**Hand-over after the visit to the machining halls**

The customer runs its own plants and repairs its own machines. It wants a driverless vehicle that follows magnetic tape, with a six-axis collaborative arm and gripper on a lifting table, to load machines and benches. It would take about 100 a year.

**Handling**
- 10 kg on the tool flange, gripper included. Flange to ISO 9409-1-50-4-M6.
- Pick straight down from a 900 mm bench, up to 1,000 mm from the vehicle's centre.
- Return to a taught point within 1 mm.
- Parts 25 to 80 mm wide, 400 N at each jaw, width set by hand.
- The arm's foot takes four M8 screws on a 170 mm circle.

**Vehicle**
- Pass 900 mm gates and turn on the spot within a 1,200 mm circle, arm folded.
- At least 0.6 m/s, over dips and joints of 8 mm.
- Not over 280 kg with the arm; the mezzanine allows no more.
- Table rise at least 50 mm. On some shifts the arm comes off, and the table lifts and carries 400 kg.
- Two hours' work between charges. The floor stations exist: 24 V, 40 A, two sprung contacts 64 mm apart.

**Surroundings**
- People walk past without fences: ISO 3691-4 and ISO 10218.
- Coolant mist and dust: IP54 for the arm.
- If power fails, arm, table and part must stay up.

**Repairs**
Their fitters should change an arm joint or a drive wheel within half a shift, from a small stock of spares.

**Money and workshop**
Price aim: 60,000 euros each, with at most 60,000 euros of tooling in total. We are a sheet-metal and machining shop with two fitters for this line. We have no presses, and castings and mouldings are bought out.

## Design

## What a stretched arm does to a small vehicle

The payload gives 10 × 9.81 × 1.305 m = 128 N m about the shoulder. With the arm's own weight I estimate 255 N m. That figure sizes the shoulder, the foot's fixing and the wheelbase.

With a part in the gripper the vehicle weighs about 263 kg, or 2,580 N. The sprung drive wheels take about 780 N, so the castors keep about 1,800 N. The castors stand 270 mm from the centreline and trail by 38 mm, so their shortest lever is 232 mm: 1,800 × 0.232 = 418 N m against 255, or about 273 with the tool level and the part at the fingertips. With castors at 170 mm it would be 238 N m, and the vehicle would tip without ballast. The mass limit speaks against ballast, so the castors go to the corners.

## Choices that fix the layout

| Question | Chosen | Rejected, and why |
|---|---|---|
| Steering | Two driven wheels on the centre line, four castors | One steered wheel: with the fixed axle 250 mm from the rear, the front corner sweeps √(580² + 352²) = 678 mm, a 1,357 mm circle |
| Lift | Four Tr20x4 screws, one chain | Scissor: at 10° it needs 4.4 kN / tan 10° = 25 kN of thrust, and a brake |
| Joint gear | Hollow strain wave gear, 100:1 | Planetary: 3 arcmin of play is 1.1 mm at 1.3 m, over the limit in one joint |
| Joint housings | Sand cast | Milled: a large one starts as 169 × 150 × 160 mm, 11 kg. Die cast: with the elbow piece, five dies against the tooling limit |

The body is 830 mm long with cut corners and turns within 1,088 mm.

## Reaching the bench

The links are 613 and 572 mm, and the last axis stands 120 mm further out. The shoulder is 651 mm above the floor. With the gripper pointing down, its tips hang 341 mm below the first wrist axis, so over a 900 mm bench that axis is 590 mm above the shoulder. Reach is then √(1,185² − 590²) + 120 = 1,148 mm with the table down.

## Six joints from three sizes

| | Base, shoulder | Elbow | Wrists |
|---|---|---|---|
| Estimated worst load, N m | 273 | 131 | 33 |
| Motor × 100 × 0.8, lasting | 280 | 140 | 40 |
| Gear, mean / peak | 281 / 433 | 140 / 204 | 64 / 107 |
| Drive's peak | 330 | 150 | 56 |

With the tool level and the part at the fingertips, the payload's centre lies about 180 mm beyond the flange. That adds 10 × 9.81 × 0.18 = 18 N m at the shoulder, which then needs about 273 N m at full stretch. Motors of 3.3 N m would last at only 264, so base and shoulder have motors of 3.5 N m with a 28 mm stack, which last at 280. At the elbow the payload gives 10 × 9.81 × 0.87 = 85 N m, and I allow 131 with the forearm's own weight. Wrist 1 carries about 33 in its worst pose. The wrists' 40 covers that; the elbow's 140 is only 9 N m over an estimate, so its load isn't settled yet.

Each output runs on one crossed roller bearing. The 100 × 3 mm upper tube sees 273,000 / 21,500 = 13 MPa.

When power fails, a pin drops into a three-spoked star on the motor shaft. Disc springs clamp the star, so it slips before the gear breaks. In the large joint it holds at least 1,810 N × 2 faces × 12 mm × 0.10 × 100 = 434 N m. At a friction of 0.15 it slips at 650 N m, under the gear's 841.

## Keeping the wheels on the floor

Each wheel's block slides ±10 mm on two shafts under two springs. One spring gives 4.5 N/mm × 34 mm = 153 N; with 80 N of unsprung weight a wheel presses with about 390 N. In a 10 mm dip it still has about 300 N. At a friction of 0.5 the pair then pulls 300 N, against 0.02 × 6,080 = 122 N of rolling drag with 400 kg aboard. A wheel slips at 390 × 0.5 × 0.08 = 16 N m, and the gearmotor gives 30. At 500°/s a 160 mm wheel runs 0.70 m/s.

The wheel wells leave only 60 mm of floor plate between front and rear. A 40 × 90 × 3 mm box beam joins the halves; at its vent hole it yields at about 3.5 kN m. Loaded, the middle sees at most 3.0 kN × 0.333 m = 1.0 kN m.

## Lifting 400 kg, or an arm

Load and table weigh about 450 kg, or 4.4 kN. The gearmotor's 14 N m gives 2π × 14 × 0.31 / 0.004 = 6.8 kN, and I count on 6 kN after the chain. The thread's 4° lead angle is below its friction angle, about 6° even at a friction of 0.1, so the screws lock themselves. Four posts in ball bushes guide the table and carry its stops at 0 and 60 mm. Without the arm, the load rests on the 40 mm profile frame, which stands higher than the connector and air outlets inside it; the leads that loop above the connector are unplugged and laid flat first. Three castors could carry the 620 kg: 207 kg each, against 250.

## Gripping, and still holding without power

The oval piston has 14 cm² on the closing side: 840 N at 6 bar. Through a 35° wedge with 6° of friction each jaw gets 420 / tan 41° = 480 N. The fingertips reach 130 mm below the middle of the guide, and the tilt there may cut this to about 260 N. An 8 kg part needs 78 / (2 × 0.2) = 195 N.

The valve stays put without current, and a receiver keeps the pressure. Hand-set slides suit the jaws to the part. A thumb screw tightened to 1 N m presses with 1 / (0.2 × 0.006) = 830 N; by friction alone, at 0.15 on both sides of the rail, it would hold 250 N of a jaw's 480. So its tip stands 4 mm deep in one of four holes along the rail, which bears 480 / (6 × 4) = 20 MPa. The holes are 8 mm apart and a jaw's stroke is 9.8 mm, so no width from 20 to 87 mm is left out.

## Materials and processes

| Pieces | Material | Process, and what it asks |
|---|---|---|
| Chassis, covers, frame, deck | S235, 2 to 10 mm | Laser, brake, weld; no press tools |
| Beam, pillars | S235 | Sawn |
| Six housings, elbow piece | A356 | Sand cast, then bored; 3.5 to 4.5 mm walls |
| Six caps | ASA | Moulded; drafted recesses, three moulds |
| Link tubes and ends | 6061-T6 | Sawn and turned; radial holes drilled after welding |
| Hubs; motor shafts | 42CrMo4; C45 | Turned |
| Gear cases, carriers, flanges | 6061-T6 | Turned |
| Gripper housing; wedge, jaws | 7075-T6; 42CrMo4 | Milled; steel hardened |
| Arm's base frame | 6063-T6 | Extruded profile, sawn |

Gears, motors, bearings, castors, lift screws, bellows, scanner, controllers and air units are bought.

## Power, leads and people

A 24 V, 60 Ah battery holds 1,440 Wh. I estimate 540 W in work, so 2.7 hours. A converter feeds the arm at 48 V. Three single strands run through the hollow shafts, and their slim plugs pass one after the other. Leads and hoses to the table hang in a loop that takes up the lift. The gripper's twin hose is clipped on outside the arm at installation, and isn't among the listed pieces.

The scanner sees only the front half. On the vehicle's supply the arm therefore always keeps to 250 mm/s and 150 N.

## Building and repairing it

The chassis is welded first. Drive units, air supply and electrics follow, then the lift as one group on its top plate, then frame, platen, deck, covers, arm and gripper. Each joint is built as a cartridge and lowered into its housing.

For repair, the leads are unplugged under the caps, the rubber bands come off the seams at both ends of the joint, and six or eight radial screws at each seam free it. One screw of each seam stands out of step, so the joint refits one way only. The wells are open at the side, so a wheel comes off behind its side cover. Base and shoulder share one joint build; the wrists share another, but for one longer housing.

## Check against the brief

| Target | Verdict |
|---|---|
| 10 kg | Not yet sure as a lasting load at full stretch: the shoulder needs about 255 N m with the tool hanging down and 273 with it level, against 3.5 × 100 × 0.8 = 280 N m, and the elbow 131 against 140. That is only 25, 7 and 9 N m over estimates, and the gears' means of 281 and 140 allow no more, so the load must be worked out again with the weight of the new brakes, and until then such poses must be brief |
| 1,000 mm over the bench | Met, 1,148 |
| 1 mm return | To be tested |
| 400 N a jaw | 480 N before guide friction; perhaps 260 N at the fingertips, so probably missed there; to be tested. The piston must grow to at least 14 × 400 / 260 = 22 cm², as the test decides, with housing, wedge and guides to match |
| Parts 25 to 80 mm | Met, 20 to 87 |
| Flange, foot pattern | Met: four M6 on 50 mm, four M8 on 170 mm |
| Gate, turning circle | Met: 784 mm over screw heads; 1,088 mm; folded as drawn, the arm stays inside the body's outline |
| 0.6 m/s; 8 mm dips and joints | Speed met, 0.70. Dips lie within the drive wheels' ±10. Joints missed from standstill: two castors at once against an 8 mm edge need more pull than the wheels give; at speed to be tested. Can the buyer ramp such edges to 1 in 30? With 400 kg aboard the trailing castors put (6,080 − 780) × 333 / 590 = 2,990 N on the front pair, and the ramp takes 2,990 / 30 + 122 = 222 N of the wheels' 300 |
| 280 kg | Estimate 255 kg by adding up the pieces; to be weighed |
| 50 mm rise | Met, 60 |
| 400 kg | Lift force met; the 5 mm shelves over the castors need a proof load |
| Two hours; charging | To be tested; contact strips are 64 mm apart |
| ISO standards, IP54 | Missed for both standards and IP54: nothing detects people behind the vehicle or close at its sides, so reversing and turning beside them is an open risk. Safety scanners must watch the rear and both sides too, on a safety controller with more inputs; the battery has to make room at the rear without losing capacity, and a place at the sides, between wheels and bulkheads, is still to be found. The arm's foot is open below, and mist can pass the strands into the base joint's cable tube; a floor with sealed lead-throughs must close it. The jaws close with up to 480 N over 9.8 mm each and can crush a finger, so a guard or a gentler first closing must be worked out. None of the changes that this section still asks for is in the model below yet, and it can't be released without these scanners, the new brakes, the gripper's larger piston, its springs and finger protection, the foot's floor, and the wheel lock |
| Power failure | Met for the table. Missed for the arm, which can sink 1.2° a joint before the pins catch, about 60 mm at the fingertips at full stretch. Spring-applied friction brakes, which hold at any angle but still slip before the gears break, must replace pins and stars; their room in the joints is to be worked out. The grip lasts as long as the receiver's air, so springs under the piston must hold the part without it |
| Half-shift repairs | To be tested |
| Price, tooling | Not costed; sand casting, laser-cut sheet and shared joints serve them, but pieces, patterns and moulds must be priced before release |
| 100 a year, two fitters | Not shown: that leaves about one fitter's week for each vehicle, and the assembly time is still to be added up |

Two more points stay open. The vehicle must drive with the arm folded, because the tipping margin is for standing still; the safety controller must stop the wheels unless a two-channel signal shows the arm folded or taken off. What gives that signal, above all when the arm is off, is still to be worked out. The outside hose limits how far the joints may turn in work; these angles must be found and set in the arm's controller.

design.py (build123d, millimetres) builds the pieces and their assembly, and ends with product, the parts list, where each made piece names the folder of its shop programs. Part 1 of 5:

FILE: design.py
"""Tape-guided lifting vehicle that carries a six-axis collaborative arm and a parallel gripper."""
import math
from collections import defaultdict
from contextlib import contextmanager
from functools import cache

from build123d import *


# ---------------------------------------------------------------- pose
BASE_ANGLE = 219  # the shoulder axis, from +x
UPPER_ARM_LEAN = -24.5  # from upright, toward the front
FOREARM_LEAN = 44.5
GRIPPER_ANGLE = 23  # the jaws' line, from +x
LEVER_ANGLE = 26  # from the jaws' line

# ---------------------------------------------------------------- arm
SHOULDER_HEIGHT, UPPER_ARM, FOREARM = 181, 613, 572
UPPER_ARM_OFFSET, FOREARM_OFFSET, WRIST_1_OFFSET, WRIST_2_OFFSET, WRIST_3_OFFSET = 176, 39, 135, 120, 117
GEAR_RATIO = 100
RIM_SLOPE, CAP_TAPER, BEAD = 14, 8, 2.5  # slant of a housing's rim, taper of its cap, height of the cap's bead
GASKET, GASKET_GAP = 1.5, 1  # EPDM foam under a cap, free and squeezed
BAND, BAND_WALL, SEAM = 1.5, 2.4, 0.5  # recess under a seam band, and the band's wall; running gap at a collar's end
SHOULDER_WIDTH, SEAT_HEIGHT = 2, 4  # stop inside a collar; pilot of the gear case in the housing
SLIP, SPIGOT_PLAY, TIGHT = 0.04, 0.1, 0.02  # play of a turned pilot and of a spigot in its collar, and a press fit's grip, on the diameter
PIN_PLAY = 0.02  # of a dowel in its sliding hole
SPLINE_PIN_PLAY = 0.2  # of the dowels in a circular spline, so that its pilot alone centres it
CLAMP_GAP = 0.2  # stays open beside each ring of a crossed roller bearing, which may be 0.1 narrow, so that the screws always bear on the ring
ODD_SCREW = 8  # degrees by which one radial screw stands out of step, so that a spigot fits its collar one way only
EDGE_BREAK, HAND_HOLE = 0.3, 400  # brushed off the edges of sheets that hands meet and that can't be tumbled; the girth from which an opening counts
SINK = 0.25  # a countersunk head lies this far under its face
PILOT, PLATE_T, PLATE_PILOT, LEDGE = 3, 5, 2.5, 1.5  # circular spline's pilot, motor end plate and its pilot, bearing ledges
END_FLOAT, SHAFT_NOSE, TUBE_SEAL_W, TUBE_BUSH_L = 0.6, 4, 3, 10  # room of the rear bearing's wave washer; seal and bush between motor shaft and cable tube
BOARD_LIFT, BOARD_T, RING_T, MOTOR_RING_T = 12, 1.6, 2.5, 3  # driver board over the end plate, its thickness, encoder rings
RING_LIFT, CARRIER_H, CARRIER_LIP, CARRIER_SCREW_Z = 2, 7.5, 1.2, 4.8  # the output encoder's ring over the board, and its carrier
RING_TRACK = (2, 1.5)  # width and thickness of the magnets at the rim of the motor encoder's ring
STAR_LIFT, STAR_T, PIN_STROKE = 2.5, 2, 3  # brake star over the end plate, its thickness, and the stroke of the pin that catches it
SPOKES, SPOKE_W, THRUST_T, SHAFT_FLAT = 3, (4, 7), 1, 0.5  # spokes at root and tip; the two thrust washers, and the flat that drives them
SPRING_WELL, SHIM_T = 3, 0.5  # recess in the end plate for the brake's disc springs, deeper by what a nested one adds; their shim, which is picked in steps of 0.1 to set the slip torque and to take up wear
RING_SCREWS, CASE_DOWELS = 16, (2.5, 9.5)  # round the circular spline and round the gear case; two dowels in each ring, in screw pitches, so that it fits one way only
RETAINER_T, RETAINER_SCREWS, TUBE_LEAD_IN = 1.2, 3, (0.4, 1)  # plate over the front shaft bearing; depth and length of the cable tube's 22 degree lead-in
TAB_PITCH, TAB_LENGTH, TAB_Z, MOTOR_PLUG_H, LEAD_TOP = 6, 14, 3, 9.8, 13.8  # plugs and leads over a driver board
SHAFT_KEY, KEY_DEPTH, KEY_Z, LEAD_HOLE, LEAD_BORE = (6, 3), 1.8, 4.5, 9, 7  # key of the wave generator; hole and bush for the motor's six cores of 2 mm
SOLENOID, SOLENOID_EARS, BRAKE_LEAD = (20, 11, 8), 17, (4, 11.5)
HEAT_BLOCK, HEAT_BLOCK_AT, HEAT_BLOCK_SCREW, GAP_PAD_T = (20, 12, 10), (17.5, -31.5), 5, 2.5  # on both sides of the large driver board's motor socket; the pad on each, before it is squeezed
SOCKET_PEGS = ((0, -33.3),)  # of the large driver board's motor socket
PLATE_SCREWS, BOARD_POSTS, LEAD_ANGLE = (15, 105, 195, 285), (90, 210, 330), 270  # angles on the end plate


class JointSize:
    """One of the three joint sizes. z runs from the output seam toward the cap, x toward the port.
    gear_torque: what the reducer bears as a mean, as a repeated peak and in an emergency stop; rated: the motor's lasting torque through it, at 80% efficiency.
    disc: one of the brake's springs, which is disc_height high when fitted; two packs of nest each lie rim to rim. The star slips on both thrust washers, at their mean radius, with a friction of 0.10 to 0.15."""

    def __init__(self, **sizes):
        vars(self).update(sizes)


LARGE = JointSize(
    name="Large", d=150, wall=4.5, neck=2, blend=6, height=82, port=94, top=172, rim=160, collar=14, spigot=137, m=5, count=8, radial_screw=16, case_screw=20,
    cap_wall=2.5, cap_edge=10, cap_circle=124, cap_screws=(30, 90, 150, 210, 270, 330), cap_post=35,
    lip=9, lip_bore=106, cross=(80, 120, 16), hub_neck=90, flange_rim=17, hub_circle=64, dowel=(6, 20), case=139, case_circle=130, case_dowel=(5, 16),
    gear=32, spline_z=54, spline=(110, 14, 100), pitch_d=81.3, cup=23.8, boss=(52, 26, 40), cup_screw=(8, 20), gear_room=86, gear_grams=(480, 150, 260), cross_grams=(400, 300),
    stator=(94, 28, 70), winding=5.5, rotor_bore=57, motor_grams=(460, 315, 290), motor_torque=(3.5, 4.5), carrier=107,
    clutch=20, clip=(1.2, 19), disc=("C", 40, 20.4, 1), disc_height=1.6, nest=2, shim=28, liner=(24, 20),  # squeezed 1.4 to 1810 N: the brake slips at 440 to 660 N m of the joint, against 273 of load
    ball="6805", tube=(15, 13), shaft_bore=16.5, tube_bush=17, tube_seal=21, star=25, ring=42, read_ring=26,
    board=82, board_circle=70, solenoid_angle=150, socket_x=25, motor_socket=27, drop_x=61, core=2.8,
    gear_torque=(281, 433, 841), rated=280, peak=330, speed=120)
MEDIUM = JointSize(
    name="Medium", d=116, wall=4, neck=1, blend=4, height=64, port=72, top=130, rim=123, collar=12, spigot=104, m=4, count=8, radial_screw=12, case_screw=16,
    cap_wall=2, cap_edge=6, cap_circle=90, cap_screws=(45, 135, 225, 315), cap_post=25,
    lip=6, lip_bore=80, cross=(60, 90, 13), hub_neck=68, flange_rim=13, hub_circle=48, dowel=(5, 16), case=106, case_circle=98, case_dowel=(4, 12),
    gear=25, spline_z=44, spline=(85, 10, 75), pitch_d=63.5, cup=21.8, boss=(40, 20, 30), cup_screw=(6, 16), gear_room=66, gear_grams=(210, 90, 120), cross_grams=(173, 127),
    stator=(85, 17, 63), winding=5, rotor_bore=51, motor_grams=(230, 180, 150), motor_torque=(1.75, 2.5), carrier=97,
    clutch=20, clip=(1.2, 19), disc=("C", 40, 20.4, 1), disc_height=1.6, nest=1, shim=28, liner=(24, 20),  # squeezed 1.4 to 905 N: the brake slips at 220 to 330 N m of the joint, against 131 of load
    ball="6805", tube=(15, 13), shaft_bore=16.5, tube_bush=17, tube_seal=21, star=25, ring=42, read_ring=26,
    board=82, board_circle=70, solenoid_angle=150, socket_x=25, motor_socket=27, drop_x=51.5, core=2.8,
    gear_torque=(140, 204, 369), rated=140, peak=150, speed=180)
SMALL = JointSize(
    name="Small", d=92, wall=3.5, neck=1, blend=6, height=57, port=63, top=112, rim=104, collar=10, spigot=81, m=3, count=6, radial_screw=10, case_screw=12,
    cap_wall=2, cap_edge=7, cap_circle=70, cap_screws=(60, 180, 300), cap_post=25,
    lip=5, lip_bore=62, cross=(45, 70, 10), hub_neck=52, flange_rim=11, hub_circle=36, dowel=(4, 12), case=83, case_circle=76.5, case_dowel=(3, 10),
    gear=20, spline_z=39, spline=(70, 7.5, 62), pitch_d=50.8, cup=21.3, boss=(32, 16, 24), cup_screw=(5, 12), gear_room=53, gear_grams=(130, 56, 74), cross_grams=(85, 65),
    stator=(60, 10, 43), winding=4.5, rotor_bore=33, motor_grams=(68, 70, 54), motor_torque=(0.5, 0.9), carrier=72,
    clutch=14, clip=(1, 13.4), disc=("C", 28, 14.2, 0.8), disc_height=1.5, nest=1, shim=20, liner=(18, 13),  # squeezed 0.6 to 495 N: the brake slips at 85 to 125 N m of the joint, against 33 of load
    ball="6803", tube=(10, 8), shaft_bore=10.6, tube_bush=11, tube_seal=14, star=18, ring=32, read_ring=20,
    board=62, board_circle=54, solenoid_angle=140, socket_x=20, motor_socket=24, drop_x=39, core=2.2,
    gear_torque=(64, 107, 191), rated=40, peak=56, speed=180)
BALL_BEARINGS = {"6803": (17, 26, 5), "6805": (25, 37, 7), "3202": (15, 35, 16)}
for j in (LARGE, MEDIUM, SMALL):
    j.r, j.bearing = j.d / 2, BALL_BEARINGS[j.ball]
    j.cross_top, j.cup_z, j.spline_top = j.lip + j.cross[2], j.spline_z - j.cup, j.spline_z + j.spline[1]
    j.front_z = j.spline_top + LEDGE
    j.stack_z = j.front_z + j.bearing[2] + 1 + j.winding
    j.plate_z = j.stack_z + j.stator[1] + j.winding + 0.5 + PLATE_PILOT
    j.plate_top = j.plate_z + PLATE_T
    j.nested = (j.nest - 1) * j.disc[3]
    j.well_z, j.pack = j.plate_top - SPRING_WELL - j.nested, j.disc_height + j.nested
    j.rear_z = j.well_z - LEDGE - END_FLOAT - j.bearing[2]
    j.board_z = j.plate_top + BOARD_LIFT
    j.star_z = j.plate_top + STAR_LIFT
    j.disc_z, j.clip_z = j.star_z - THRUST_T - j.pack, j.star_z + STAR_T + THRUST_T  # the springs' rims meet at disc_z
    j.shim_z, j.ring_z, j.flat_z = j.disc_z - j.pack - SHIM_T, j.clip_z + j.clip[0], j.star_z - THRUST_T - 0.2
    j.groove = (j.clip[1], j.clip_z - 0.1, j.ring_z)  # DIN 471
    j.nose_z, j.shaft_top, j.read_z = j.spline_z - SHAFT_NOSE, j.ring_z + MOTOR_RING_T, j.board_z + BOARD_T + RING_LIFT
    j.tube_z, j.tube_top = j.lip + 6, j.read_z + CARRIER_H - CARRIER_LIP
    j.plate_circle, j.post_top = (j.carrier + j.stator[0]) / 2, j.plate_top + j.cap_post
    j.inner_shoulder, j.outer_shoulder, j.retainer_circle = j.bearing[0] + 2.5, j.bearing[1] - 2.5, j.bearing[1] + 9
    j.rim_plane = Plane((j.r, 0, j.rim)).rotated((0, -RIM_SLOPE, 0))
    j.seat, j.ball_seat, j.journal = j.case + 0.1, j.bearing[1] - TIGHT, j.bearing[0] + 0.01
    j.rear_seat, j.front_journal = j.bearing[1] + 0.02, j.bearing[0] - 0.02  # each motor bearing is pressed on one ring only, and slides on the other
LONG_PORT = WRIST_1_OFFSET - SMALL.height  # wrist 2 has a longer neck

FOOT_D, FOOT_H, FOOT_RIM, FOOT_CIRCLE, FOOT_POCKET_R, FOOT_POCKET_ANGLE, GLAND_Z = 190, SHOULDER_HEIGHT - LARGE.height, 19, 170, 8, 80, 14
FOOT_DOWEL, FOOT_DOWEL_Y, FOOT_DOWEL_DEPTH = (8, 30), 43, 11  # two pins locate the foot on its profiles
ELBOW_REACH = UPPER_ARM_OFFSET - MEDIUM.height - FOREARM_OFFSET  # from either seam of the elbow piece to the other's axis
UPPER_TUBE_D, FOREARM_TUBE_D, TUBE_WALL, TUBE_PILOT = 100, 80, 3, 10
SHOULDER_END, ELBOW_END, FOREARM_ROOT, FOREARM_END = 36, 16, 22, 16  # lengths of the tubes' turned ends
UPPER_TUBE = UPPER_ARM - LARGE.port - MEDIUM.port - SHOULDER_END - ELBOW_END
FOREARM_TUBE = FOREARM - ELBOW_REACH - SMALL.port - FOREARM_ROOT - FOREARM_END

# Tool flange to ISO 9409-1-50-4-M6
TOOL_LENGTH, TOOL_BOSS = WRIST_3_OFFSET - SMALL.height, 7
ISO_RIM, ISO_CIRCLE, ISO_RECESS, ISO_PIN = 63, 50, 31.5, 6
TOOL_FLOOR, SENSOR_Z, SENSOR_D, SENSOR_H, SENSOR_CIRCLES, TOOL_SOCKET_Z = -25, -30, 82, 16, (56, 73), -18

# ---------------------------------------------------------------- gripper; z runs down from its top face
LEVER_T, LEVER_WEB, LEVER_ENDS, LEVER_BACK = 5, 25, (-27, 312), 48  # its upright web passes behind the tool housing
LEVER_LEG = ((45, 4), (283, 24))  # front edge of its flat leg at root and tip
ADAPTER_D, ADAPTER_H, ADAPTER_BORE, FLUTES, FLUTE_D, ADAPTER_NOTCH = 98, 18, 8, 8, 12, 14  # the front flute is a deep notch, over the sensor groove
PIN_SLOT = (1, 5)  # radial room and depth for the tool flange's pin in the adapter
GRIP_W, GRIP_TOP_W, GRIP_D, GRIP_H, GRIP_STEP = 114, 84, 48, 85, 54
COVER_T, COVER_GASKET, COVER_SCREW_X, GRIP_SCREW, GRIP_SCREW_Z = 5, 0.5, 36, (12, 18.5), -42
GRIP_DOWEL, GRIP_DOWELS, GRIP_DOWEL_DEPTH = (4, 16), ((34, 17), (-34, -17)), 5.5  # locate the gripper on its adapter
GRIP_TOP = -COVER_T - COVER_GASKET + 0.1
PISTON, PISTON_Z, PISTON_STROKE, ROD_D = (60, 28, 10), -10, 14, 12
BORE_FLOOR = PISTON_Z - PISTON[2] - PISTON_STROKE
O_RING, O_RING_SEAT = (6, 1.5), 10.1  # crushed between piston, rod and screw
BORE_LEAD_IN, ROD_GROOVE = 1, (15.4, -40.5, 2.6)  # chamfer for the piston's seal; diameter, floor and width of the rod seal's closed groove
PORT_X, PORT_Z, CROSS_HOLE = 25, -41, (31, -55)
WEDGE_Z, WEDGE_H, WEDGE_T, WEDGE_WEB, WEDGE_ANGLE, HOOK = -46, 25, 15, 8, 35, 4
JAW_TOP, JAW_BOTTOM, JAW_KNEE, JAW_X, JAW_W, JAW_PLAY = -60, -88, -76, (1, 47), 20, 0.05
RIBS, RIB_T, RIB_W = (-65, -71, -77), 3, 26
JAW_STROKE = PISTON_STROKE * math.tan(math.radians(WEDGE_ANGLE))
RAIL_X, RAIL_W, RAIL_H, RAIL_SCREWS, RAIL_GROOVE = (6, 99), 24, 29, (26, 40), (-97, -106, 3)
SLIDE_X, SLIDE_W, SLIDE_Z, KNOB = (20, 57), 38, (-90, -128), (39, -101.5)
KNOB_STEPS, KNOB_DEPTH, KNOB_LENGTH = (-8, 0, 8, 16), 4, 16  # the thumb screw's tip stands in one of these holes along the rail, which lie closer than a jaw's stroke
FINGER_T, FINGER_ROOT, FINGER_SCREWS = 16, (26, 7), (28, 42)  # the root is a wider plate
FINGER = ((18, -128), (60, -128), (61, -135, -2), (35, -163, -6), (35, -194, -2), (30, -201, -1), (18, -201), (18, -197), (22, -185, -3), (18, -174))
TAG, TAG_T, TAG_SCREWS, TAG_Z = (93, -111, 31), 3, (80, 90), -112

# ---------------------------------------------------------------- vehicle
HALF_W, HALF_L, NOSE_X, CORNER_Y = 388, 415, 352, 322  # outline of the skirt; the rear repeats the front
FLOOR_Z, FLOOR_T, SHELF_Z, SHELF_T, TOP_Z, TOP_T, SKIRT_T, COVER_SHEET = 33, 6, 128, 5, 306, 6, 3, 2
FLOOR_TOP, SHELF_TOP, BODY_TOP = FLOOR_Z + FLOOR_T, SHELF_Z + SHELF_T, TOP_Z + TOP_T
BULKHEAD_Y, BULKHEAD_T, BULKHEAD_FLANGE, BULKHEAD_WINDOWS = 140, 5, 35, ((-300, 200), (300, 200))
FLANGE_Y = BULKHEAD_Y - 23
SPINE, SPINE_VENT = (40, 90, 3), 6.5
TOP_SCREWS_X, TOP_FRONT = (-340, -130, 130, 340), 331
SKIRT_NUTS, COVER_NUTS, FLANGE_SCREWS = ((302, 60), (302, 110)), ((302, 190), (302, 275)), ((FLANGE_Y, 75), (FLANGE_Y, 270))
COVER_SCREWS = SKIRT_NUTS + COVER_NUTS + FLANGE_SCREWS
CLINCH_HOLE = 5.4  # for a self-clinching nut M4
PILLAR, PILLAR_D = (345, 267), 25
CASTOR, CASTOR_HOLES, CASTOR_WELL = (270, 295), (80, 60), 196
CASTOR_D, CASTOR_W, CASTOR_TRAIL, CASTOR_HUB = 100, 40, 38, 44
FASCIA_BOTTOM, FASCIA_CREASE, FASCIA_LEAN, FASCIA_FLAT, FASCIA_CORNER, FASCIA_BACK, FASCIA_SCREW = 166, 204, 12, 215, 335, 308, (360, 320)
FASCIA_TOP, RETURN_Y, NOTCH = BODY_TOP + COVER_SHEET, 285, (28, 32)
PANEL_HOLE = 22.3  # IEC 60947-5-1
BUTTONS = {"stop": (-248, 39), "start": (-200, 39), "route": (-150, 39), "lift": (-100, 39), "mode": (-150, 85), "reset": (-100, 85)}  # up the face from its crease
CONTROL_PLATE, BEZEL, DISPLAY, DOME, LAMP = (-278, -81, 5, 106, -212), (150, 96, 53), (118, 38, 32), (185, 56, 85, 58, 74), (326, 261, 62, 46)
WHEEL_D, WHEEL_W, TRACK, AXLE_D = 160, 50, 630, 20
AXLE_Z, BLOCK_X, BLOCK_W, BLOCK_HALF, BLOCK_Z, BLOCK_WEB = WHEEL_D / 2, 265, 40, 98, (34, 127), 10
SPRING_Y, SPRING_TRAVEL, SPRING_SEAT, SPRING = 75, 10, 217, (3, 30, 9, 124)  # wire, outside, coils, free length: 160 N each
GEARBOX, GEARBOX_PILOT, GEARBOX_CIRCLE, DRIVE_BUSH = 80, 60, 70, (16, 28, 70)
LIFT_STROKE, LIFT_LEAD, SCREW, POST, LIFT_MOTOR = 60, 4, (225, 175), (310, 185), (-65, 0)  # with the motor here, a new chain of 204 links is taut
MOTOR_PLATE, MOTOR_PLATE_SCREW, TAKE_UP = (122, 90, 6), (38, 34), (-2, 16)  # the motor slides so far on its plate: 26 mm of chain, over two links
CHAIN_GUIDE, GUIDE_SCREW = (240, 16, 10), 90
CUP_D, CUP_CIRCLE, POST_D, POST_BUSH = 66, 53, (25, 35), (40, 59, 62, 8, 51)
CHAIN_PITCH, ROLLER, TEETH, TOOTH_W, SPROCKET_H = 9.525, 6.35, 15, 5.3, 25  # chain 06B-1
PITCH_R, CHAIN_Z = CHAIN_PITCH / 2 / math.sin(math.pi / TEETH), TOP_Z + SPROCKET_H - TOOTH_W / 2
NUT_Z, NUT, NUT_CIRCLE, SLEEVE_CIRCLE = 338, (30, 30, 52, 8), 41, 38
FRAME_X, FRAME_Y, FRAME_T, FRAME_TOP, FRAME_LIP, FRAME_RIBS = 365, 245, 5, 380, 45, (-195, 0, 195)
FRAME_FOOT, EYE, BLANKS = (225, 10), (243, 272), (121, 256)  # screws blank the fixing holes of a tow pin
FOOT_WASHER = (21, 8.4, 4)  # DIN 7349; it bridges the 11 mm hole that takes up the welded frame's error
DECK_W, DECK_L, DECK_T, DECK_Z, DECK_CORNER, DISC_D = 760, 600, 5, 430, 12, 245
PLATEN, PLATEN_T = (690, 470), 10
SLEEVE_HOLE, POST_HOLE = (7, 12, 4), (11, 20, 6)  # hole, counterbore and its depth: nut sleeves and posts float 0.5 on the platen until they are tightened
PLATEN_Z = DECK_Z - DECK_T - PLATEN_T
POST_BOTTOM = BODY_TOP + POST_BUSH[3] - POST_BUSH[1] - LIFT_STROKE
DECK_SCREWS, DECK_HOLES, BELLOWS_SCREW = ((208, 212), (290, 212), (165, 116)), (316, 22), (357, 278)
BELLOWS_HOLE, BELLOWS_POSITION = 4.8, 0.2  # ISO 273 coarse, and the zone that the jig holds, for the end frame's far-apart inserts
RUNNER_SCREWS = ((28, 133), (92, 125))  # tie the deck to the platen on both sides of each bolt of the arm's profiles
BELLOWS, PLEAT, PLEATS, CUFF = (744, 584), 22, 4, 5
BELLOWS_PIN, BELLOWS_PIN_AT = (3.5, 8), (359, 280)  # four round-head pins from below locate the lower end frame
BELLOWS_FOOT, BELLOWS_TONGUE = (260, 260), 40  # screws and width of the lower end frame
PROFILE, PROFILE_Y, CROSS_LENGTH, END_CAP, SLOT = 40, 165, 570, 3, (8.2, 4.3, 20, 12.2)  # 40 x 40 profile with 8 mm slots
CORE_FACE, SCORE, CROSS_HOLE_X = PROFILE / 2 - SLOT[3], 0.6, -235  # two score lines mark each closed slot; a hole for a connector's key
RUNNER_X, PROFILE_BOLTS = FOOT_CIRCLE / 2 * math.sqrt(0.5), (165, 125)
ARM_LOOP, DISC_SCREW_Y, BASE_CONNECTOR, BASE_CONNECTOR_AT = (20, 0), 105, (40, 30, 25), (-18, 35)
BATTERY, BATTERY_Y, STRAP, BATTERY_STOP = (320, 200, 160), 265, (30, 178), (200, 20, 5)
DRIVES_X, DRIVE_BOX, CONVERTER_X, CONVERTER_BOX, BOX_Z = (-160, 0, 160), (110, 100, 34), -110, (190, 100, 45), 215
CONTACTORS_X, CONTACTOR_BOX, FUSE_X, FUSE_BOX = (60, 135), (42, 60, 55), 205, (26, 70, 30)
PRECHARGE_AT, PRECHARGE_BOX, BRANCHES_AT, BRANCHES_BOX = (97, 170), (50, 22, 16), (-135, 160), (130, 44, 35)
SAFETY_AT, SAFETY_BOX, ARM_CONTROL_AT, ARM_CONTROL_BOX = (0, -232), (70, 90, 45), (141, -255), (130, 100, 45)  # on the front shelf
REAR_PANEL_AT, ISOLATOR_BOX, ISOLATOR_NECK, ISOLATOR_SCREW = (258, 215), (60, 60, 45), 30, 23  # isolator and pendant socket in the rear cover
SCANNER_Y, SCANNER, GUIDE_Y, GUIDE_BOX, READER_Y, READER_BOX = -345, (102, 105, 152), -255, (180, 30, 12), -190, (70, 70, 12)
CHARGE_Y, CHARGE_BLOCK, CHARGE_STRIP, CHARGE_X, DIODE_AT = 250, (130, 110, 10), (30, 100, 3), 32, (-255, 195)
CHOPPER_X, CHOPPER_BOX = 125, (100, 70, 30)  # under the platen, which takes its heat
COMPRESSOR_AT, COMPRESSOR, RECEIVER_AT, RECEIVER = (140, 92), (150, 60, 85), (-140, 92), (150, 56, 85)  # on the floor behind the wheel motors
VALVE_AT, VALVE, VALVE_COIL, VALVE_SCREWS = (130, -95), (60, 27, 18), 46, ((-22, 8), (22, 8))  # 5/2 valve of size G1/8, on the floor before the right wheel motor
VALVE_PORTS, FITTING_H, AIR_OUTLETS = {"P": (0, -20), "A": (9.5, 20), "B": (-9.5, 20)}, 28, ((20, 106), (-20, 106))  # the outlets stand behind the arm's foot
INSULATOR_T, CHARGE_STUD = 2, 12  # sheet between the contacts' screws and the floor; each strip's stud, from its lead
CONTROL_AT, CONTROL_BOARD, CONTROL_HOLES = (-140, -205), (140, 90), (130, 80)
SWITCH_GAP, SWITCH_BRACKET, SWITCH_DISC, SENSOR_LENGTH = 42, (30, 30, 124, 4), 56, 43
SENSOR_FACE = SWITCH_GAP - SWITCH_DISC / 2 - 1.5

PITCH = {2.5: 0.45, 3: 0.5, 4: 0.7, 5: 0.8, 6: 1, 8: 1.25, 10: 1.5}
CLEARANCE = {2.5: 2.9, 3: 3.4, 4: 4.5, 5: 5.5, 6: 6.6, 8: 9, 10: 11}
CAP_HEAD = {2.5: 4.5, 3: 5.5, 4: 7, 5: 8.5, 6: 10, 8: 13, 10: 16}
COUNTERBORE = {3: 6, 4: 8, 5: 10, 6: 11}
KEY = {2.5: 2, 3: 2.5, 4: 3, 5: 4, 6: 5, 8: 6, 10: 8}
UP = (Align.CENTER, Align.CENTER, Align.MIN)
DOWN = (Align.CENTER, Align.CENTER, Align.MAX)
FLIP = Rot(180, 0, 0)


# ================================================================ features
def tan(angle):
    return math.tan(math.radians(angle))


def polar(r, angle):
    return r * math.cos(math.radians(angle)), r * math.sin(math.radians(angle))


def outline(*corners, on=Plane.XY):
    """A sketch through corners (u, v). A third number chamfers that corner, a negative one rounds it."""
    with BuildSketch(on) as sketch:
        Polygon(*[c[:2] for c in corners], align=None)
        for u, v, size in (c for c in corners if len(c) > 2):
            corner = min(sketch.vertices(), key=lambda p: math.hypot(p.X - u, p.Y - v))
            chamfer(corner, size) if size > 0 else fillet(corner, -size)
    return sketch.sketch


def half(*corners):
    """The half section of a turned piece, from corners (diameter, z)."""
    return outline(*[(c[0] / 2, *c[1:]) for c in corners], on=Plane.XZ)


def both_sides(*corners):
    """Corners of the right side, followed by their mirror images."""
    return *corners, *[(-c[0], *c[1:]) for c in corners[::-1]]


@cache
def turned(*corners):
    with BuildPart() as part:
        revolve(half(*corners), Axis.Z)
    return part.part


def ring(outside, bore, z0, z1):
    return turned((bore, z0), (outside, z0), (outside, z1), (bore, z1))


def plain(d, depth):
    """A drilled hole. Like all holes it has its mouth at z = 0 and runs toward -z."""
    return ring(d, 0, -depth, 1)


def tapped(m, depth):
    """A blind thread, with its tap drill running on under it."""
    drilled = depth + 2 * PITCH[m]
    return turned((0, 1), (m, 1), (m, -depth), (m - PITCH[m], -depth), (m - PITCH[m], -drilled), (0, -drilled))


def sunk(m, depth, hole=None):
    """Clearance and countersink for ISO 10642."""
    mouth, hole = 2.24 * m + 2 * SINK, hole or CLEARANCE[m]
    return turned((0, 0.01), (mouth + 0.02, 0.01), (hole, (hole - mouth) / 2), (hole, -depth), (0, -depth))


def counterbored(m, head, depth):
    return turned((0, 1), (COUNTERBORE[m], 1), (COUNTERBORE[m], -head), (CLEARANCE[m], -head), (CLEARANCE[m], -depth), (0, -depth))


def cut(hole, places):
    with Locations(*places):
        add(hole, mode=Mode.SUBTRACT)


def circle_of(d, angles, z, down=False, start=0):
    """Places on a bolt circle, facing up or down; angles is a list or a count."""
    angles = [start + 360 * k / angles for k in range(angles)] if isinstance(angles, int) else angles
    return [Pos(*polar(d / 2, a), z) * (FLIP if down else Pos()) for a in angles]


def on_face(points, z, down=False):
    return [Pos(x, y, z) * (FLIP if down else Pos()) for x, y in points]


def corners_of(x, y):
    return [(x, y), (-x, y), (-x, -y), (x, -y)]


def round_collar(j, d):
    """Places of the radial flange screws, on diameter d and facing outward."""
    return [Rot(0, 0, (k + 0.5) * 360 / j.count + ODD_SCREW * (k == 0)) * Pos(d / 2, 0, -(j.collar + SEAM) / 2) * Rot(0, 90, 0) for k in range(j.count)]


def break_edges(sheet, t, size, where=lambda edge: True, girth=HAND_HOLE):
    """Chamfers a sheet's outline and large openings on both faces. With size 0 it stays square, as the laser leaves it."""
    across = lambda edge: abs(edge.length - t) < 0.01
    narrow = [face for face in sheet.faces() if any(map(across, face.edges())) and 2 * face.area < t * sum(edge.length for edge in face.edges())]
    rim = {edge for face in narrow for edge in face.edges() if not across(edge) and where(edge)}
    wires = [wire for face in sheet.faces() if face not in narrow for wire in (face.outer_wire(), *(w for w in face.inner_wires() if w.length > girth))]
    edges = [edge for wire in wires for edge in wire.edges() if edge in rim]
    if size:
        chamfer(edges, size)


def folded(t, radius, facets, bends):
    """Sheet metal from the outer faces of its flanges, each counter-clockwise seen from outside.
    The pairs in bends are joined by a bend; other faces that meet leave a narrow weld seam."""
    facets = [[Vector(p) for p in f] for f in facets]
    normals = [(f[1] - f[0]).cross(f[2] - f[1]).normalized() for f in facets]
    sides = [list(zip(f, f[1:] + f[:1])) for f in facets]
    flats, tangents = [], {}
    for i, edges in enumerate(sides):
        lines, partners = [], []
        for a, b in edges:
            way, setback, partner = (b - a).normalized(), 0, None
            for k, others in enumerate(sides):
                if k != i and any((p - a).cross(way).length + (q - a).cross(way).length < 0.01 and (p - a).dot(way) > 0.1 and (q - b).dot(way) < -0.1 for p, q in others):
                    partner = k if (i, k) in bends or (k, i) in bends else None
                    lean = tan(normals[i].get_angle(normals[k]) / 2)
                    setback = t * lean + 0.1 if partner is None else (radius + t) * lean
            lines.append((a + normals[i].cross(way) * setback, way))
            partners.append(partner)
        points = [p + u * ((q - p).cross(v).dot(normals[i]) / u.cross(v).dot(normals[i])) for (p, u), (q, v) in zip(lines[-1:] + lines, lines)]
        flats.append(Face(Wire.make_polygon(points)))
        tangents.update({(i, k): pair for k, pair in zip(partners, zip(points, points[1:] + points[:1]))})
    with BuildPart() as sheet:
        for flat, normal in zip(flats, normals):
            extrude(flat, t, dir=-normal)
        for i, k in bends:
            (a, b), (p, q) = tangents[i, k], tangents[k, i]
            way, inward = (b - a).normalized(), -normals[i]
            start, end = a + way * max(0, (q - a).dot(way)), b + way * min(0, (p - b).dot(way))
            revolve(Face(Wire.make_polygon([start, end, end + inward * t, start + inward * t])), Axis(start + inward * (radius + t), way), normals[i].get_angle(normals[k]))
    return sheet.part


# ================================================================ arm: outside
def port_place(j, port=None):
    """The seam of a housing's port; z points out of it."""
    return Pos(port or j.port, 0, j.height) * Rot(0, 90, 0)


def cut_collar(j, place):
    """The collar that takes a spigot: its bore with a lead-in, the band's recess and the countersunk radial holes."""
    cut(turned((0, 30), (j.d + 12, 30), (j.d + 12, -j.collar - SEAM), (j.d - 2 * BAND, -j.collar - SEAM), (j.d - 2 * BAND, -SEAM), (j.spigot, -SEAM, 0.5),
               (j.spigot, -j.collar), (0, -j.collar)), [place])
    cut(sunk(j.m, j.r - j.spigot / 2), [place * p for p in round_collar(j, j.d - 2 * BAND)])


@cache
def housing_skin(j, port):
    """Barrel and port as they are cast, longer than the housing at all three ends."""
    straight = port - j.collar
    with BuildPart() as skin:
        with Locations((0, 0, -20)):
            Cylinder(j.r, j.top + 40, align=UP, rotation=(0, 0, 180))
        with Locations(port_place(j, port) * Pos(0, 0, -port)):
            Cone(j.r - j.neck, j.r + j.neck * 25 / straight, straight + 25, align=UP)
        fillet(skin.edges().filter_by(GeomType.BSPLINE), j.blend)
    return skin.part


def port_room(j, port, end):
    """The cored passage of the port, which narrows to the collar's shoulder; z from the seam."""
    wide, narrow = j.d - 2 * j.wall - 2 * j.neck, j.spigot - 2 * SHOULDER_WIDTH
    return turned((0, -port), (wide, -port), (wide, -j.collar - 6), (narrow, -j.collar - 4), (narrow, end), (0, end))


def ring_dowels(d, z, down=False):
    """Two pins between the screws of a ring."""
    return circle_of(d, [k * 360 / RING_SCREWS for k in CASE_DOWELS], z, down)


def make_housing(j, port=None):
    port, bore = port or j.port, j.d - 2 * j.wall
    with BuildPart() as housing:
        add(housing_skin(j, port))
        split(bisect_by=Plane.XY, keep=Keep.TOP)
        split(bisect_by=j.rim_plane, keep=Keep.BOTTOM)
        revolve(half((0, -1), (j.lip_bore + 3, -1), (j.lip_bore, 0.5), (j.lip_bore, j.lip), (j.seat, j.lip), (j.seat, j.lip + SEAT_HEIGHT), (bore, j.lip + SEAT_HEIGHT),
                     (bore, j.top), (0, j.top)), Axis.Z, mode=Mode.SUBTRACT)
        cut(port_room(j, port, 0), [port_place(j, port)])
        cut_collar(j, port_place(j, port))
        cut(sunk(j.m, j.lip), circle_of(j.case_circle, RING_SCREWS, 0, down=True))
        cut(plain(j.case_dowel[0] + PIN_PLAY, j.lip), ring_dowels(j.case_circle, 0, down=True))
    return housing.part


def cap_dome(j, wall):
    """A cap's outside, or with wall its inside: a cone that meets the slanted rim in the barrel's circle."""
    middle = j.rim - j.r * tan(RIM_SLOPE)
    across = lambda z: 2 * (j.r - 1 - wall - (z - middle) * tan(CAP_TAPER))
    low, top = middle - j.r / 2 - wall, j.top - wall
    return Pos(j.r * tan(CAP_TAPER) * tan(RIM_SLOPE), 0) * turned((0, low), (across(low), low), (across(top), top, wall - j.cap_edge), (0, top))


def cap_notches(j, width, floor):
    """The open recesses of the cap screws, with draft."""
    with BuildPart() as notches:
        with BuildSketch(Plane.XY.offset(j.top + 1)):
            for angle in j.cap_screws:
                with Locations(Rot(0, 0, angle) * Pos(j.cap_circle / 2 + 10, 0)):
                    SlotCenterToCenter(20, width)
        extrude(amount=floor - j.top - 1, taper=2)
    return notches.part


@cache
def cap_room(j):
    with BuildPart() as room:
        add(cap_dome(j, j.cap_wall))
        add(cap_notches(j, 11.2, j.post_top), mode=Mode.SUBTRACT)
        fillet(room.edges(Select.NEW).filter_by(lambda edge: edge.center().Z > j.post_top + 0.1), j.cap_wall / 2)  # where the recesses' walls meet the shell
    return room.part


def make_cap(j):
    underside = j.rim_plane.offset(GASKET_GAP)
    with BuildPart() as cap:
        Cylinder(j.r + 0.4, j.top, align=UP)
        split(bisect_by=underside.offset(BEAD), keep=Keep.BOTTOM)
        add(cap_dome(j, 0))
        split(bisect_by=underside, keep=Keep.TOP)
        add(cap_room(j), mode=Mode.SUBTRACT)
        add(cap_notches(j, 7.4, j.post_top + 2), mode=Mode.SUBTRACT)
        cut(plain(CLEARANCE[3], 3), circle_of(j.cap_circle, j.cap_screws, j.post_top + 2))
    return cap.part


def make_cap_gasket(j):
    stretch = 1 / math.cos(math.radians(RIM_SLOPE))
    with BuildPart() as gasket:
        with BuildSketch():
            SlotOverall(j.d * stretch - 0.4, j.d - 0.4)
            SlotOverall(j.d * stretch - 2 * j.wall, j.d - 2 * j.wall, mode=Mode.SUBTRACT)
        extrude(amount=GASKET)
    return gasket.part


def make_band(j):
    """Its bore is 1 to 2% under the collar's recess, which it grips."""
    with BuildPart() as band:
        with BuildSketch(Plane.XY.offset(-j.collar - SEAM)):
            Circle(j.r)
            Circle(j.r - BAND_WALL, mode=Mode.SUBTRACT)
        extrude(amount=j.collar)
    return band.part


def foot_pocket():
    """A V with a round nose about its bolt, open toward the outside."""
    r, a = FOOT_CIRCLE / 2, FOOT_POCKET_ANGLE / 2
    tip = r - FOOT_POCKET_R / math.sin(math.radians(a))
    return outline((tip, 0, -FOOT_POCKET_R), (tip + 35, -35 * tan(a)), (tip + 35, 35 * tan(a)), on=Plane.XY.offset(FOOT_RIM))


def foot_dowels():
    return [(s * RUNNER_X, -s * FOOT_DOWEL_Y) for s in (1, -1)]


def make_foot():
    j = LARGE
    bore = j.spigot - 2 * SHOULDER_WIDTH
    with BuildPart() as foot:
        revolve(half((bore, 0, 1), (FOOT_D, 0, 1), (FOOT_D, FOOT_RIM - 2), (j.d, FOOT_H - j.collar - SEAM), (j.d, FOOT_H), (bore, FOOT_H)), Axis.Z)
        cut_collar(j, Pos(0, 0, FOOT_H))
        for angle in range(45, 360, 90):
            extrude(Rot(0, 0, angle) * foot_pocket(), FOOT_H, mode=Mode.SUBTRACT)
        cut(plain(CLEARANCE[8], FOOT_RIM), circle_of(FOOT_CIRCLE, 4, FOOT_RIM, start=45))
        cut(plain(FOOT_DOWEL[0] - TIGHT, FOOT_DOWEL_DEPTH), on_face(foot_dowels(), 0, down=True))
        cut(turned((0, 5), (22, 5), (22, -3), (16, -3), (16, -32), (0, -32)), [Pos(FOOT_D / 2, 0, GLAND_Z) * Rot(0, 90, 0)])  # spot face and M16 x 1.5 thread of the cable outlet
    return foot.part


ELBOW_PORT = Pos(ELBOW_REACH, 0, -ELBOW_REACH) * Rot(0, 90, 0)
ELBOW_BEND = ELBOW_REACH - MEDIUM.collar - SEAM


def elbow_sweep(d, end):
    """A round bar along the elbow piece's centre line, to end beyond both seams."""
    with BuildPart() as bar:
        with BuildSketch(Plane.XY.offset(ELBOW_BEND - ELBOW_REACH)):
            Circle(d / 2)
        revolve(axis=Axis((ELBOW_BEND, 0, ELBOW_BEND - ELBOW_REACH), (0, -1, 0)), revolution_arc=90)
        with Locations(Pos(0, 0, end), ELBOW_PORT * Pos(0, 0, end)):
            Cylinder(d / 2, ELBOW_REACH - ELBOW_BEND + end, align=DOWN)
    return bar.part


def elbow_room(end):
    j = MEDIUM
    wide, narrow = j.d - 2 * j.wall, j.spigot - 2 * SHOULDER_WIDTH
    with BuildPart() as room:
        add(elbow_sweep(wide, end))
        cut(turned((narrow, end + 1), (j.d, end + 1), (j.d, -j.collar - 9), (wide, -j.collar - 7), (narrow, -j.collar - 3)), [Pos(), ELBOW_PORT])
    return room.part


def make_elbow_piece():
    with BuildPart() as elbow:
        add(elbow_sweep(MEDIUM.d, 0))
        add(elbow_room(0), mode=Mode.SUBTRACT)
        for place in (Pos(), ELBOW_PORT):
            cut_collar(MEDIUM, place)
    return elbow.part


def make_tube(d, length):
    with BuildPart() as tube:
        with BuildSketch():
            Circle(d / 2)
            Circle(d / 2 - TUBE_WALL, mode=Mode.SUBTRACT)
        extrude(amount=length)
    return tube.part


def tube_end(j, d, length, flare):
    """The turned end of a link tube: a tapped spigot, the flare, and a pilot inside the tube."""
    spigot, pilot, bore = j.spigot - SPIGOT_PLAY, d - 2 * TUBE_WALL - 0.3, j.spigot - 4 * j.m - 4
    neck = min(bore, pilot - 6)
    inside = [(neck, length + TUBE_PILOT, 0.5), *([(neck, length - 18), (bore, 0)] if neck < bore else []), (bore, -j.collar, 0.5)]
    with BuildPart() as end:
        revolve(half((spigot, -j.collar, 0.5), (spigot, 0), (j.d, 0), *flare, (d, length), (pilot, length), (pilot, length + TUBE_PILOT, 0.8), *inside), Axis.Z)
        cut(plain(j.m, 2 * j.m + 3), round_collar(j, spigot))
    return end.part


def make_shoulder_end():
    return tube_end(LARGE, UPPER_TUBE_D, SHOULDER_END, [(LARGE.d, 3, -1), (UPPER_TUBE_D, 16, -28)])


def make_elbow_end():
    return tube_end(MEDIUM, UPPER_TUBE_D, ELBOW_END, [(MEDIUM.d, 2), (UPPER_TUBE_D + 6, 5), (UPPER_TUBE_D, 12)])


def make_forearm_root():
    return tube_end(MEDIUM, FOREARM_TUBE_D, FOREARM_ROOT, [(MEDIUM.d, 3, -1), (FOREARM_TUBE_D, 15, -6)])


def make_forearm_end():
    return tube_end(SMALL, FOREARM_TUBE_D, FOREARM_END, [(SMALL.d, 3, -1), (FOREARM_TUBE_D, 9, -6)])


def make_tool_housing():
    j, end = SMALL, TOOL_BOSS - TOOL_LENGTH
    bore = j.spigot - 2 * SHOULDER_WIDTH
    with BuildPart() as housing:
        revolve(half((bore, 0), (j.d, 0), (j.d, end, 2), (SENSOR_D + 3, end), (SENSOR_D + 3, SENSOR_Z), (20, SENSOR_Z, 0.5), (20, TOOL_FLOOR, 0.5), (bore, TOOL_FLOOR)), Axis.Z)
        cut_collar(j, Pos())
        cut(sunk(4, 6), circle_of(SENSOR_CIRCLES[0], 4, TOOL_FLOOR, start=45))
        cut(plain(8, 9), [Pos(j.r, 0, TOOL_SOCKET_Z) * Rot(0, 90, 0)])  # M8 tool socket
    return housing.part


def make_tool_flange():
    face, top = -TOOL_LENGTH, SENSOR_Z - SENSOR_H
    with BuildPart() as flange:
        revolve(half((0, top + 2), (30 - SLIP, top + 2, 0.5), (30 - SLIP, top), (SENSOR_D + 2, top, 0.5), (SENSOR_D + 2, face + TOOL_BOSS, 0.5), (ISO_RIM, face + TOOL_BOSS),
                     (ISO_RIM, face, 0.5), (ISO_RECESS, face, 0.5), (ISO_RECESS, face + 6), (0, face + 6)), Axis.Z)
        cut(tapped(6, 9), circle_of(ISO_CIRCLE, 4, face, down=True))
        cut(plain(ISO_PIN, 8), circle_of(ISO_CIRCLE, [45], face, down=True))
        cut(sunk(4, 8), circle_of(SENSOR_CIRCLES[1], 4, face + TOOL_BOSS, down=True, start=45))
    return flange.part


# ================================================================ arm: inside a joint
def hub_dowels(j, z):
    """Two pins between the screws carry the joint's torque from hub to flange."""
    return circle_of(j.hub_circle, 2, z, start=180 / j.count)


def make_output_flange(j):
    spigot, pilot, pocket, end = j.spigot - SPIGOT_PLAY, j.cross[0] - SLIP, j.spigot - 2 * j.flange_rim, j.lip + 2
    with BuildPart() as flange:
        revolve(half((spigot, -j.collar, 0.5), (spigot, -1, 0.3), (j.hub_neck, -1), (j.hub_neck, j.lip, 0.5), (pilot, j.lip), (pilot, end, 0.5), (j.tube[1], end, 0.5),
                     (j.tube[1], -j.collar / 2, 0.5), (pocket, -j.collar / 2, -0.8), (pocket, -j.collar, 0.5)), Axis.Z)
        cut(plain(CLEARANCE[j.m + 1], j.lip + j.collar), circle_of(j.hub_circle, j.count, end))
        cut(plain(j.dowel[0] + PIN_PLAY, j.lip + j.collar), hub_dowels(j, end))
        cut(tapped(j.m, j.radial_screw - (j.r - BAND - j.spigot / 2) + 1.6), round_collar(j, spigot))
    return flange.part

def make_output_hub(j):
    seat, pilot, tube, bore, shoulder, end = j.cross[0] + 0.01, j.boss[1] - SLIP, j.tube[0] - TIGHT, j.tube[1], j.cross_top, j.lip + 2 + CLAMP_GAP
    with BuildPart() as hub:
        revolve(half((bore, end), (seat, end, 0.5), (seat, shoulder), (j.hub_neck, shoulder), (j.hub_neck, j.cup_z - 0.7, 0.3), (j.boss[0] - 2, j.cup_z - 0.7),
                     (j.boss[0] - 2, j.cup_z), (pilot, j.cup_z), (pilot, j.cup_z + 3, 0.5), (tube, j.cup_z + 3, 0.3), (tube, j.tube_z), (bore, j.tube_z)), Axis.Z)
        cut(plain(j.m + 1, j.cup_z - j.lip), circle_of(j.hub_circle, j.count, j.cup_z))
        cut(plain(j.cup_screw[0], j.cup_z - j.lip), circle_of(j.boss[2], j.count, j.cup_z, start=180 / j.count))
        cut(plain(j.dowel[0] - TIGHT, j.cup_z - j.lip), hub_dowels(j, j.cup_z))
    return hub.part


def make_cable_tube(j):
    """The lead-in at each end starts inside the lip of the seal that it is pushed through."""
    (outside, bore), (depth, length) = j.tube, TUBE_LEAD_IN
    with BuildPart() as tube:
        revolve(half((bore, j.tube_z), (outside - 2 * depth, j.tube_z), (outside, j.tube_z + length), (outside, j.tube_top - length), (outside - 2 * depth, j.tube_top), (bore, j.tube_top)), Axis.Z)
    return tube.part


def carrier_screw(j):
    return Pos(j.tube[0] / 2 + 4, 0, CARRIER_SCREW_Z) * Rot(0, 90, 0)


def make_ring_carrier(j):
    """Holds the output encoder's ring. It stops on the cable tube's end, a set screw locks it, and the leads run over its chamfered and tumbled mouth."""
    (tube, bore), lip = j.tube, CARRIER_H - CARRIER_LIP
    with BuildPart() as carrier:
        revolve(half((tube + 0.02, 0, 0.3), (tube + 4, 0, 0.3), (tube + 4, RING_T), (tube + 10, RING_T), (tube + 10, CARRIER_H, -1), (bore, CARRIER_H, 0.7), (bore, lip), (tube + 0.02, lip)), Axis.Z)
        cut(plain(3, 6), [carrier_screw(j) * Pos(0, 0, 1)])
    return carrier.part


def make_gear_case(j):
    """Seat of the crossed roller bearing below, pilot of the circular spline above. On each side the screws alone hold 1.6 times the drive's peak by friction, and two dowels back them;
    those of the circular spline only clock it, and bear if it slips by 0.1 in a crash."""
    upper, room, step, shoulder, face = j.spline[0] + 5, j.hub_neck + 2, j.cross_top + j.m + 3, j.cross_top, j.lip + CLAMP_GAP
    with BuildPart() as case:
        revolve(half((j.cross[1], face, 0.5), (j.case, face, 0.5), (j.case, step, 0.5), (upper, step, -0.8), (upper, j.spline_z + PILOT, 0.3), (j.spline[0], j.spline_z + PILOT, 0.3),
                     (j.spline[0], j.spline_z), (j.gear_room, j.spline_z, 0.3), (j.gear_room, j.cup_z), (room, j.cup_z), (room, j.cross_top + 1), (j.lip_bore, j.cross_top + 1),
                     (j.lip_bore, shoulder), (j.cross[1], shoulder)), Axis.Z)
        cut(tapped(j.m, j.case_screw - face + 1.6), circle_of(j.case_circle, RING_SCREWS, face, down=True))
        cut(counterbored(j.m, spline_screw(j)[0] - shoulder, j.spline_z), circle_of(j.spline[2], RING_SCREWS, shoulder, down=True))
        cut(plain(j.case_dowel[0] - TIGHT, j.case_dowel[1] / 2), ring_dowels(j.case_circle, face, down=True) + ring_dowels(j.spline[2], j.spline_z))
    return case.part


def spline_screw(j):
    """Height of the head and length of the screws that run up through case and circular spline into the carrier."""
    length = 5 * math.floor((j.spline_top + 2 * j.m - j.cross_top - j.m - 1.5) / 5)
    return j.spline_top + 2 * j.m - length, length


def make_stator_carrier(j):
    base, low, floor, room = max(j.spline[0] + 5, j.carrier), j.spline_top - PILOT, j.front_z + j.bearing[2], j.stator[0] - 3.6
    step = j.spline_top + 2 * j.m + 6
    waist = [(base, step, 0.3), (j.carrier, step)] if j.carrier < base else []
    with BuildPart() as carrier:
        revolve(half((j.spline[0], low, 0.3), (base, low, 0.3), *waist, (j.carrier, j.plate_z, 0.3), (j.stator[0] + SLIP, j.plate_z, 0.5), (j.stator[0] + SLIP, j.stack_z),
                     (room, j.stack_z), (room, floor, -0.8), (j.ball_seat, floor, 0.5), (j.ball_seat, j.front_z), (j.outer_shoulder, j.front_z), (j.outer_shoulder, j.spline_top),
                     (j.spline[0], j.spline_top)), Axis.Z)
        cut(tapped(j.m, 2 * j.m + 1.3), circle_of(j.spline[2], RING_SCREWS, j.spline_top, down=True))
        cut(tapped(3, 6.5), circle_of(j.plate_circle, PLATE_SCREWS, j.plate_z))
        cut(plain(3, floor - j.spline_top), circle_of(j.retainer_circle, RETAINER_SCREWS, floor))
    return carrier.part


def make_bearing_retainer(j):
    """Holds the front bearing's outer ring down against the wave generator's outward thrust, 210 N at most."""
    with BuildPart() as retainer:
        with BuildSketch():
            Circle(j.retainer_circle / 2 + 4)
            Circle(j.outer_shoulder / 2, mode=Mode.SUBTRACT)
            with PolarLocations(j.retainer_circle / 2, RETAINER_SCREWS):
                Circle(CLEARANCE[3] / 2, mode=Mode.SUBTRACT)
        extrude(amount=RETAINER_T)
    return retainer.part


def solenoid_place(j):
    return Rot(0, 0, j.solenoid_angle) * Pos(j.star + 2, 0, j.plate_top)


def solenoid_screws(z):
    return on_face([(SOLENOID[0] / 2 - 2, s * SOLENOID_EARS / 2) for s in (1, -1)], z)


def lead_place(j):
    return polar((j.stator[0] + j.stator[2]) / 4 - 1.5, LEAD_ANGLE)


def heat_blocks(j):
    """Their places on the end plate. The wrists' drivers need none."""
    return [] if j is SMALL else on_face(corners_of(*HEAT_BLOCK_AT)[:2], j.plate_top)


def heat_block_screws(z):
    return on_face([(HEAT_BLOCK_SCREW, 0), (-HEAT_BLOCK_SCREW, 0)], z)


def make_heat_block():
    """Leads the heat of the driver's bridge from a gap pad under the board into the end plate."""
    with BuildPart() as block:
        Box(*HEAT_BLOCK, align=UP)
        cut(sunk(3, HEAT_BLOCK[2]), heat_block_screws(HEAT_BLOCK[2]))
    return block.part


def make_gap_pad():
    with BuildPart() as pad:
        Box(*HEAT_BLOCK[:2], GAP_PAD_T)
    return pad.part


def make_end_plate(j):
    """Holds the rear bearing, the brake solenoid, the heat blocks and the posts of board and cap; its notch lets the leads pass to the port."""
    outside, pilot, under = j.d - 2 * j.wall - 4, j.stator[0] + SLIP - SPIGOT_PLAY, j.plate_z - PLATE_PILOT
    boss, through, well = min(j.rear_z, under - 1), PLATE_T + PLATE_PILOT, j.disc[1] + 3
    with BuildPart() as plate:
        revolve(half((j.outer_shoulder, j.well_z), (well, j.well_z), (well, j.plate_top, 0.3), (outside, j.plate_top, 0.3), (outside, j.plate_z, 0.3), (pilot, j.plate_z), (pilot, under, 0.3),
                     (j.bearing[1] + 6, under), (j.bearing[1] + 6, boss), (j.rear_seat, boss, 0.5), (j.rear_seat, j.well_z - LEDGE), (j.outer_shoulder, j.well_z - LEDGE)), Axis.Z)
        with BuildSketch(Plane.XY.offset(j.plate_z)):
            with Locations((j.carrier / 2 + 16, 0)):
                RectangleRounded(30, 24, 5.5)
        extrude(amount=PLATE_T, mode=Mode.SUBTRACT)
        cut(sunk(3, 6), circle_of(j.plate_circle, PLATE_SCREWS, j.plate_top))
        cut(plain(3, through), circle_of(j.cap_circle, j.cap_screws, j.plate_top) + circle_of(j.board_circle, BOARD_POSTS, j.plate_top) + [block * p for block in heat_blocks(j) for p in heat_block_screws(0)])
        cut(plain(2.5, through), [solenoid_place(j) * p for p in solenoid_screws(0)])
        cut(plain(LEAD_HOLE, through), on_face([lead_place(j)], j.plate_top))
    return plate.part


def key_place(j):
    return Pos(j.front_journal / 2 - KEY_DEPTH, 0, j.spline_z + KEY_Z) * Rot(0, 90, 0)


def make_shaft_key():
    with BuildPart() as key:
        with BuildSketch():
            SlotOverall(*SHAFT_KEY)
        extrude(amount=SHAFT_KEY[1])
    return key.part


def make_motor_shaft(j):
    """Its nose holds the seal that keeps the gear's grease in, and its top the bush that steadies the cable tube."""
    rotor, floor, stack_top = j.rotor_bore - SLIP, j.front_z + j.bearing[2], j.stack_z + j.stator[1]
    seal_floor, bush_floor = j.nose_z + TUBE_SEAL_W + 0.5, j.shaft_top - TUBE_BUSH_L
    with BuildPart() as shaft:
        revolve(half((j.shaft_bore, seal_floor), (j.tube_seal, seal_floor), (j.tube_seal, j.nose_z, 0.3), (j.front_journal, j.nose_z, 0.5), (j.front_journal, floor), (j.inner_shoulder, floor),
                     (j.inner_shoulder, j.stack_z - 2), (rotor + 3, j.stack_z - 2, 0.3), (rotor + 3, j.stack_z), (rotor, j.stack_z), (rotor, stack_top - 1, 0.5), (j.inner_shoulder, stack_top - 1),
                     (j.inner_shoulder, j.rear_z), (j.journal, j.rear_z), (j.journal, j.shim_z, 0.3), (j.clutch, j.shim_z), (j.clutch, j.shaft_top, 0.3), (j.tube_bush, j.shaft_top, 0.3),
                     (j.tube_bush, bush_floor), (j.shaft_bore, bush_floor)), Axis.Z)
        add(ring(j.journal, *j.groove), mode=Mode.SUBTRACT)
        cut(make_shaft_key(), [key_place(j)])
        with Locations((j.clutch / 2, 0, j.flat_z)):
            Box(2 * SHAFT_FLAT, j.clutch, j.shaft_top - j.flat_z, align=UP, mode=Mode.SUBTRACT)
    return shaft.part


def make_brake_star(j):
    """Disc springs clamp it between two thrust washers; without current, the solenoid's pin drops between its spokes.
    They widen outward, so that they meet the pin's side and don't push it back."""
    (root, tip), hub = SPOKE_W, j.star - 3.5
    with BuildPart() as star:
        with BuildSketch():
            Circle(hub)
            with PolarLocations(0, SPOKES):
                add(outline((hub - 1, -root / 2), (j.star - 0.2, -tip / 2, -0.4), (j.star - 0.2, tip / 2, -0.4), (hub - 1, root / 2)))
            Circle(j.clutch / 2 + 0.15, mode=Mode.SUBTRACT)
        extrude(amount=STAR_T)
    return star.part


def make_thrust_washer(j):
    """The shaft's flat turns it, so that the star slips on it and not on spring or circlip."""
    with BuildPart() as washer:
        with BuildSketch(mode=Mode.PRIVATE) as bore:
            Circle(j.clutch / 2 + 0.1)
            with Locations((j.clutch - SHAFT_FLAT + 0.1, 0)):
                Rectangle(j.clutch, j.clutch, mode=Mode.SUBTRACT)
        with BuildSketch():
            Circle(0.7 * j.clutch)
            add(bore.sketch, mode=Mode.SUBTRACT)
        extrude(amount=THRUST_T)
    return washer.part


def make_driver_board(j, pegs=()):
    with BuildPart() as board:
        with BuildSketch():
            Circle(j.board / 2)
            Circle(j.tube[0] / 2 + 1.5, mode=Mode.SUBTRACT)
            with Locations(*[polar(j.board_circle / 2, a) for a in BOARD_POSTS]):
                Circle(1.6, mode=Mode.SUBTRACT)
        extrude(amount=BOARD_T)
        for peg in pegs:
            cut(plain(3, BOARD_T), on_face([peg], BOARD_T))
    return board.part


# Bought parts of a joint. The gear's fine teeth and the bearings' rolling parts aren't drawn
def make_circular_spline(j):
    with BuildPart() as spline:
        revolve(half((j.pitch_d + 0.1, j.spline_z), (j.spline[0], j.spline_z, 0.5), (j.spline[0], j.spline_top, 0.5), (j.pitch_d + 0.1, j.spline_top)), Axis.Z)
        cut(plain(CLEARANCE[j.m], j.spline[1]), circle_of(j.spline[2], RING_SCREWS, j.spline_top))
        cut(plain(j.case_dowel[0] + SPLINE_PIN_PLAY, j.spline[1]), ring_dowels(j.spline[2], j.spline_top))
    return spline.part


def make_flexspline(j):
    out, wall, boss = j.pitch_d - 0.3, j.pitch_d - 1.9, j.cup_z + j.m + 1
    with BuildPart() as cup:
        revolve(half((j.boss[1], j.cup_z), (j.boss[0], j.cup_z), (j.boss[0], j.cup_z + 0.4), (out - 0.4, j.cup_z + 0.4, -2.6), (out - 0.4, j.spline_z - 0.5), (out, j.spline_z), (out, j.spline_top - 0.5),
                     (wall, j.spline_top - 0.5), (wall, j.cup_z + 1, -2), (j.boss[0], j.cup_z + 1), (j.boss[0], boss), (j.boss[1], boss)), Axis.Z)
        cut(plain(CLEARANCE[j.cup_screw[0]], j.m + 1), circle_of(j.boss[2], j.count, boss, start=180 / j.count))
    return cup.part


def make_wave_generator(j):
    out, top, bore = j.pitch_d - 2.1, j.spline_top - 0.6, j.front_journal + SLIP
    with BuildPart() as plug:
        revolve(half((bore, j.spline_z), (out, j.spline_z, 0.4), (out, top), (out - 3, top), (out - 3, top - 2), (out - 9, top - 2), (out - 9, top), (j.inner_shoulder, top),
                     (j.inner_shoulder, j.front_z), (bore, j.front_z, 0.3)), Axis.Z)
        with Locations(key_place(j)):
            Box(40, SHAFT_KEY[1] + 0.02, SHAFT_KEY[1] + 0.2, align=UP, mode=Mode.SUBTRACT)
    return plug.part


def make_cross_ring(j, outer):
    bore, outside, width = j.cross
    middle, roller = (bore + outside) / 2, 0.25 * width
    side, face, mid = (1 if outer else -1), (outside if outer else bore), j.lip + width / 2
    with BuildPart() as race:
        revolve(half((face, j.lip, 0.5), (middle + side * 0.3, j.lip), (middle + side * 0.3, mid - roller), (middle + side * 2 * roller, mid), (middle + side * 0.3, mid + roller),
                     (middle + side * 0.3, j.cross_top), (face, j.cross_top, 0.5)), Axis.Z)
    return race.part


def make_lip_seal(j):
    """Its lip is drawn 0.3 mm into the flange that it presses."""
    top, lip = j.lip - 1.2, j.hub_neck - 0.6
    with BuildPart() as seal:
        revolve(half((j.lip_bore, 0.6), (j.lip_bore, top), (j.lip_bore - 3, top), (j.lip_bore - 3, 1.8), (j.hub_neck + 3, 1.8), (j.hub_neck + 2, top), (lip, top), (lip, top - 1),
                     (j.hub_neck + 1.5, 0.6)), Axis.Z)
    return seal.part
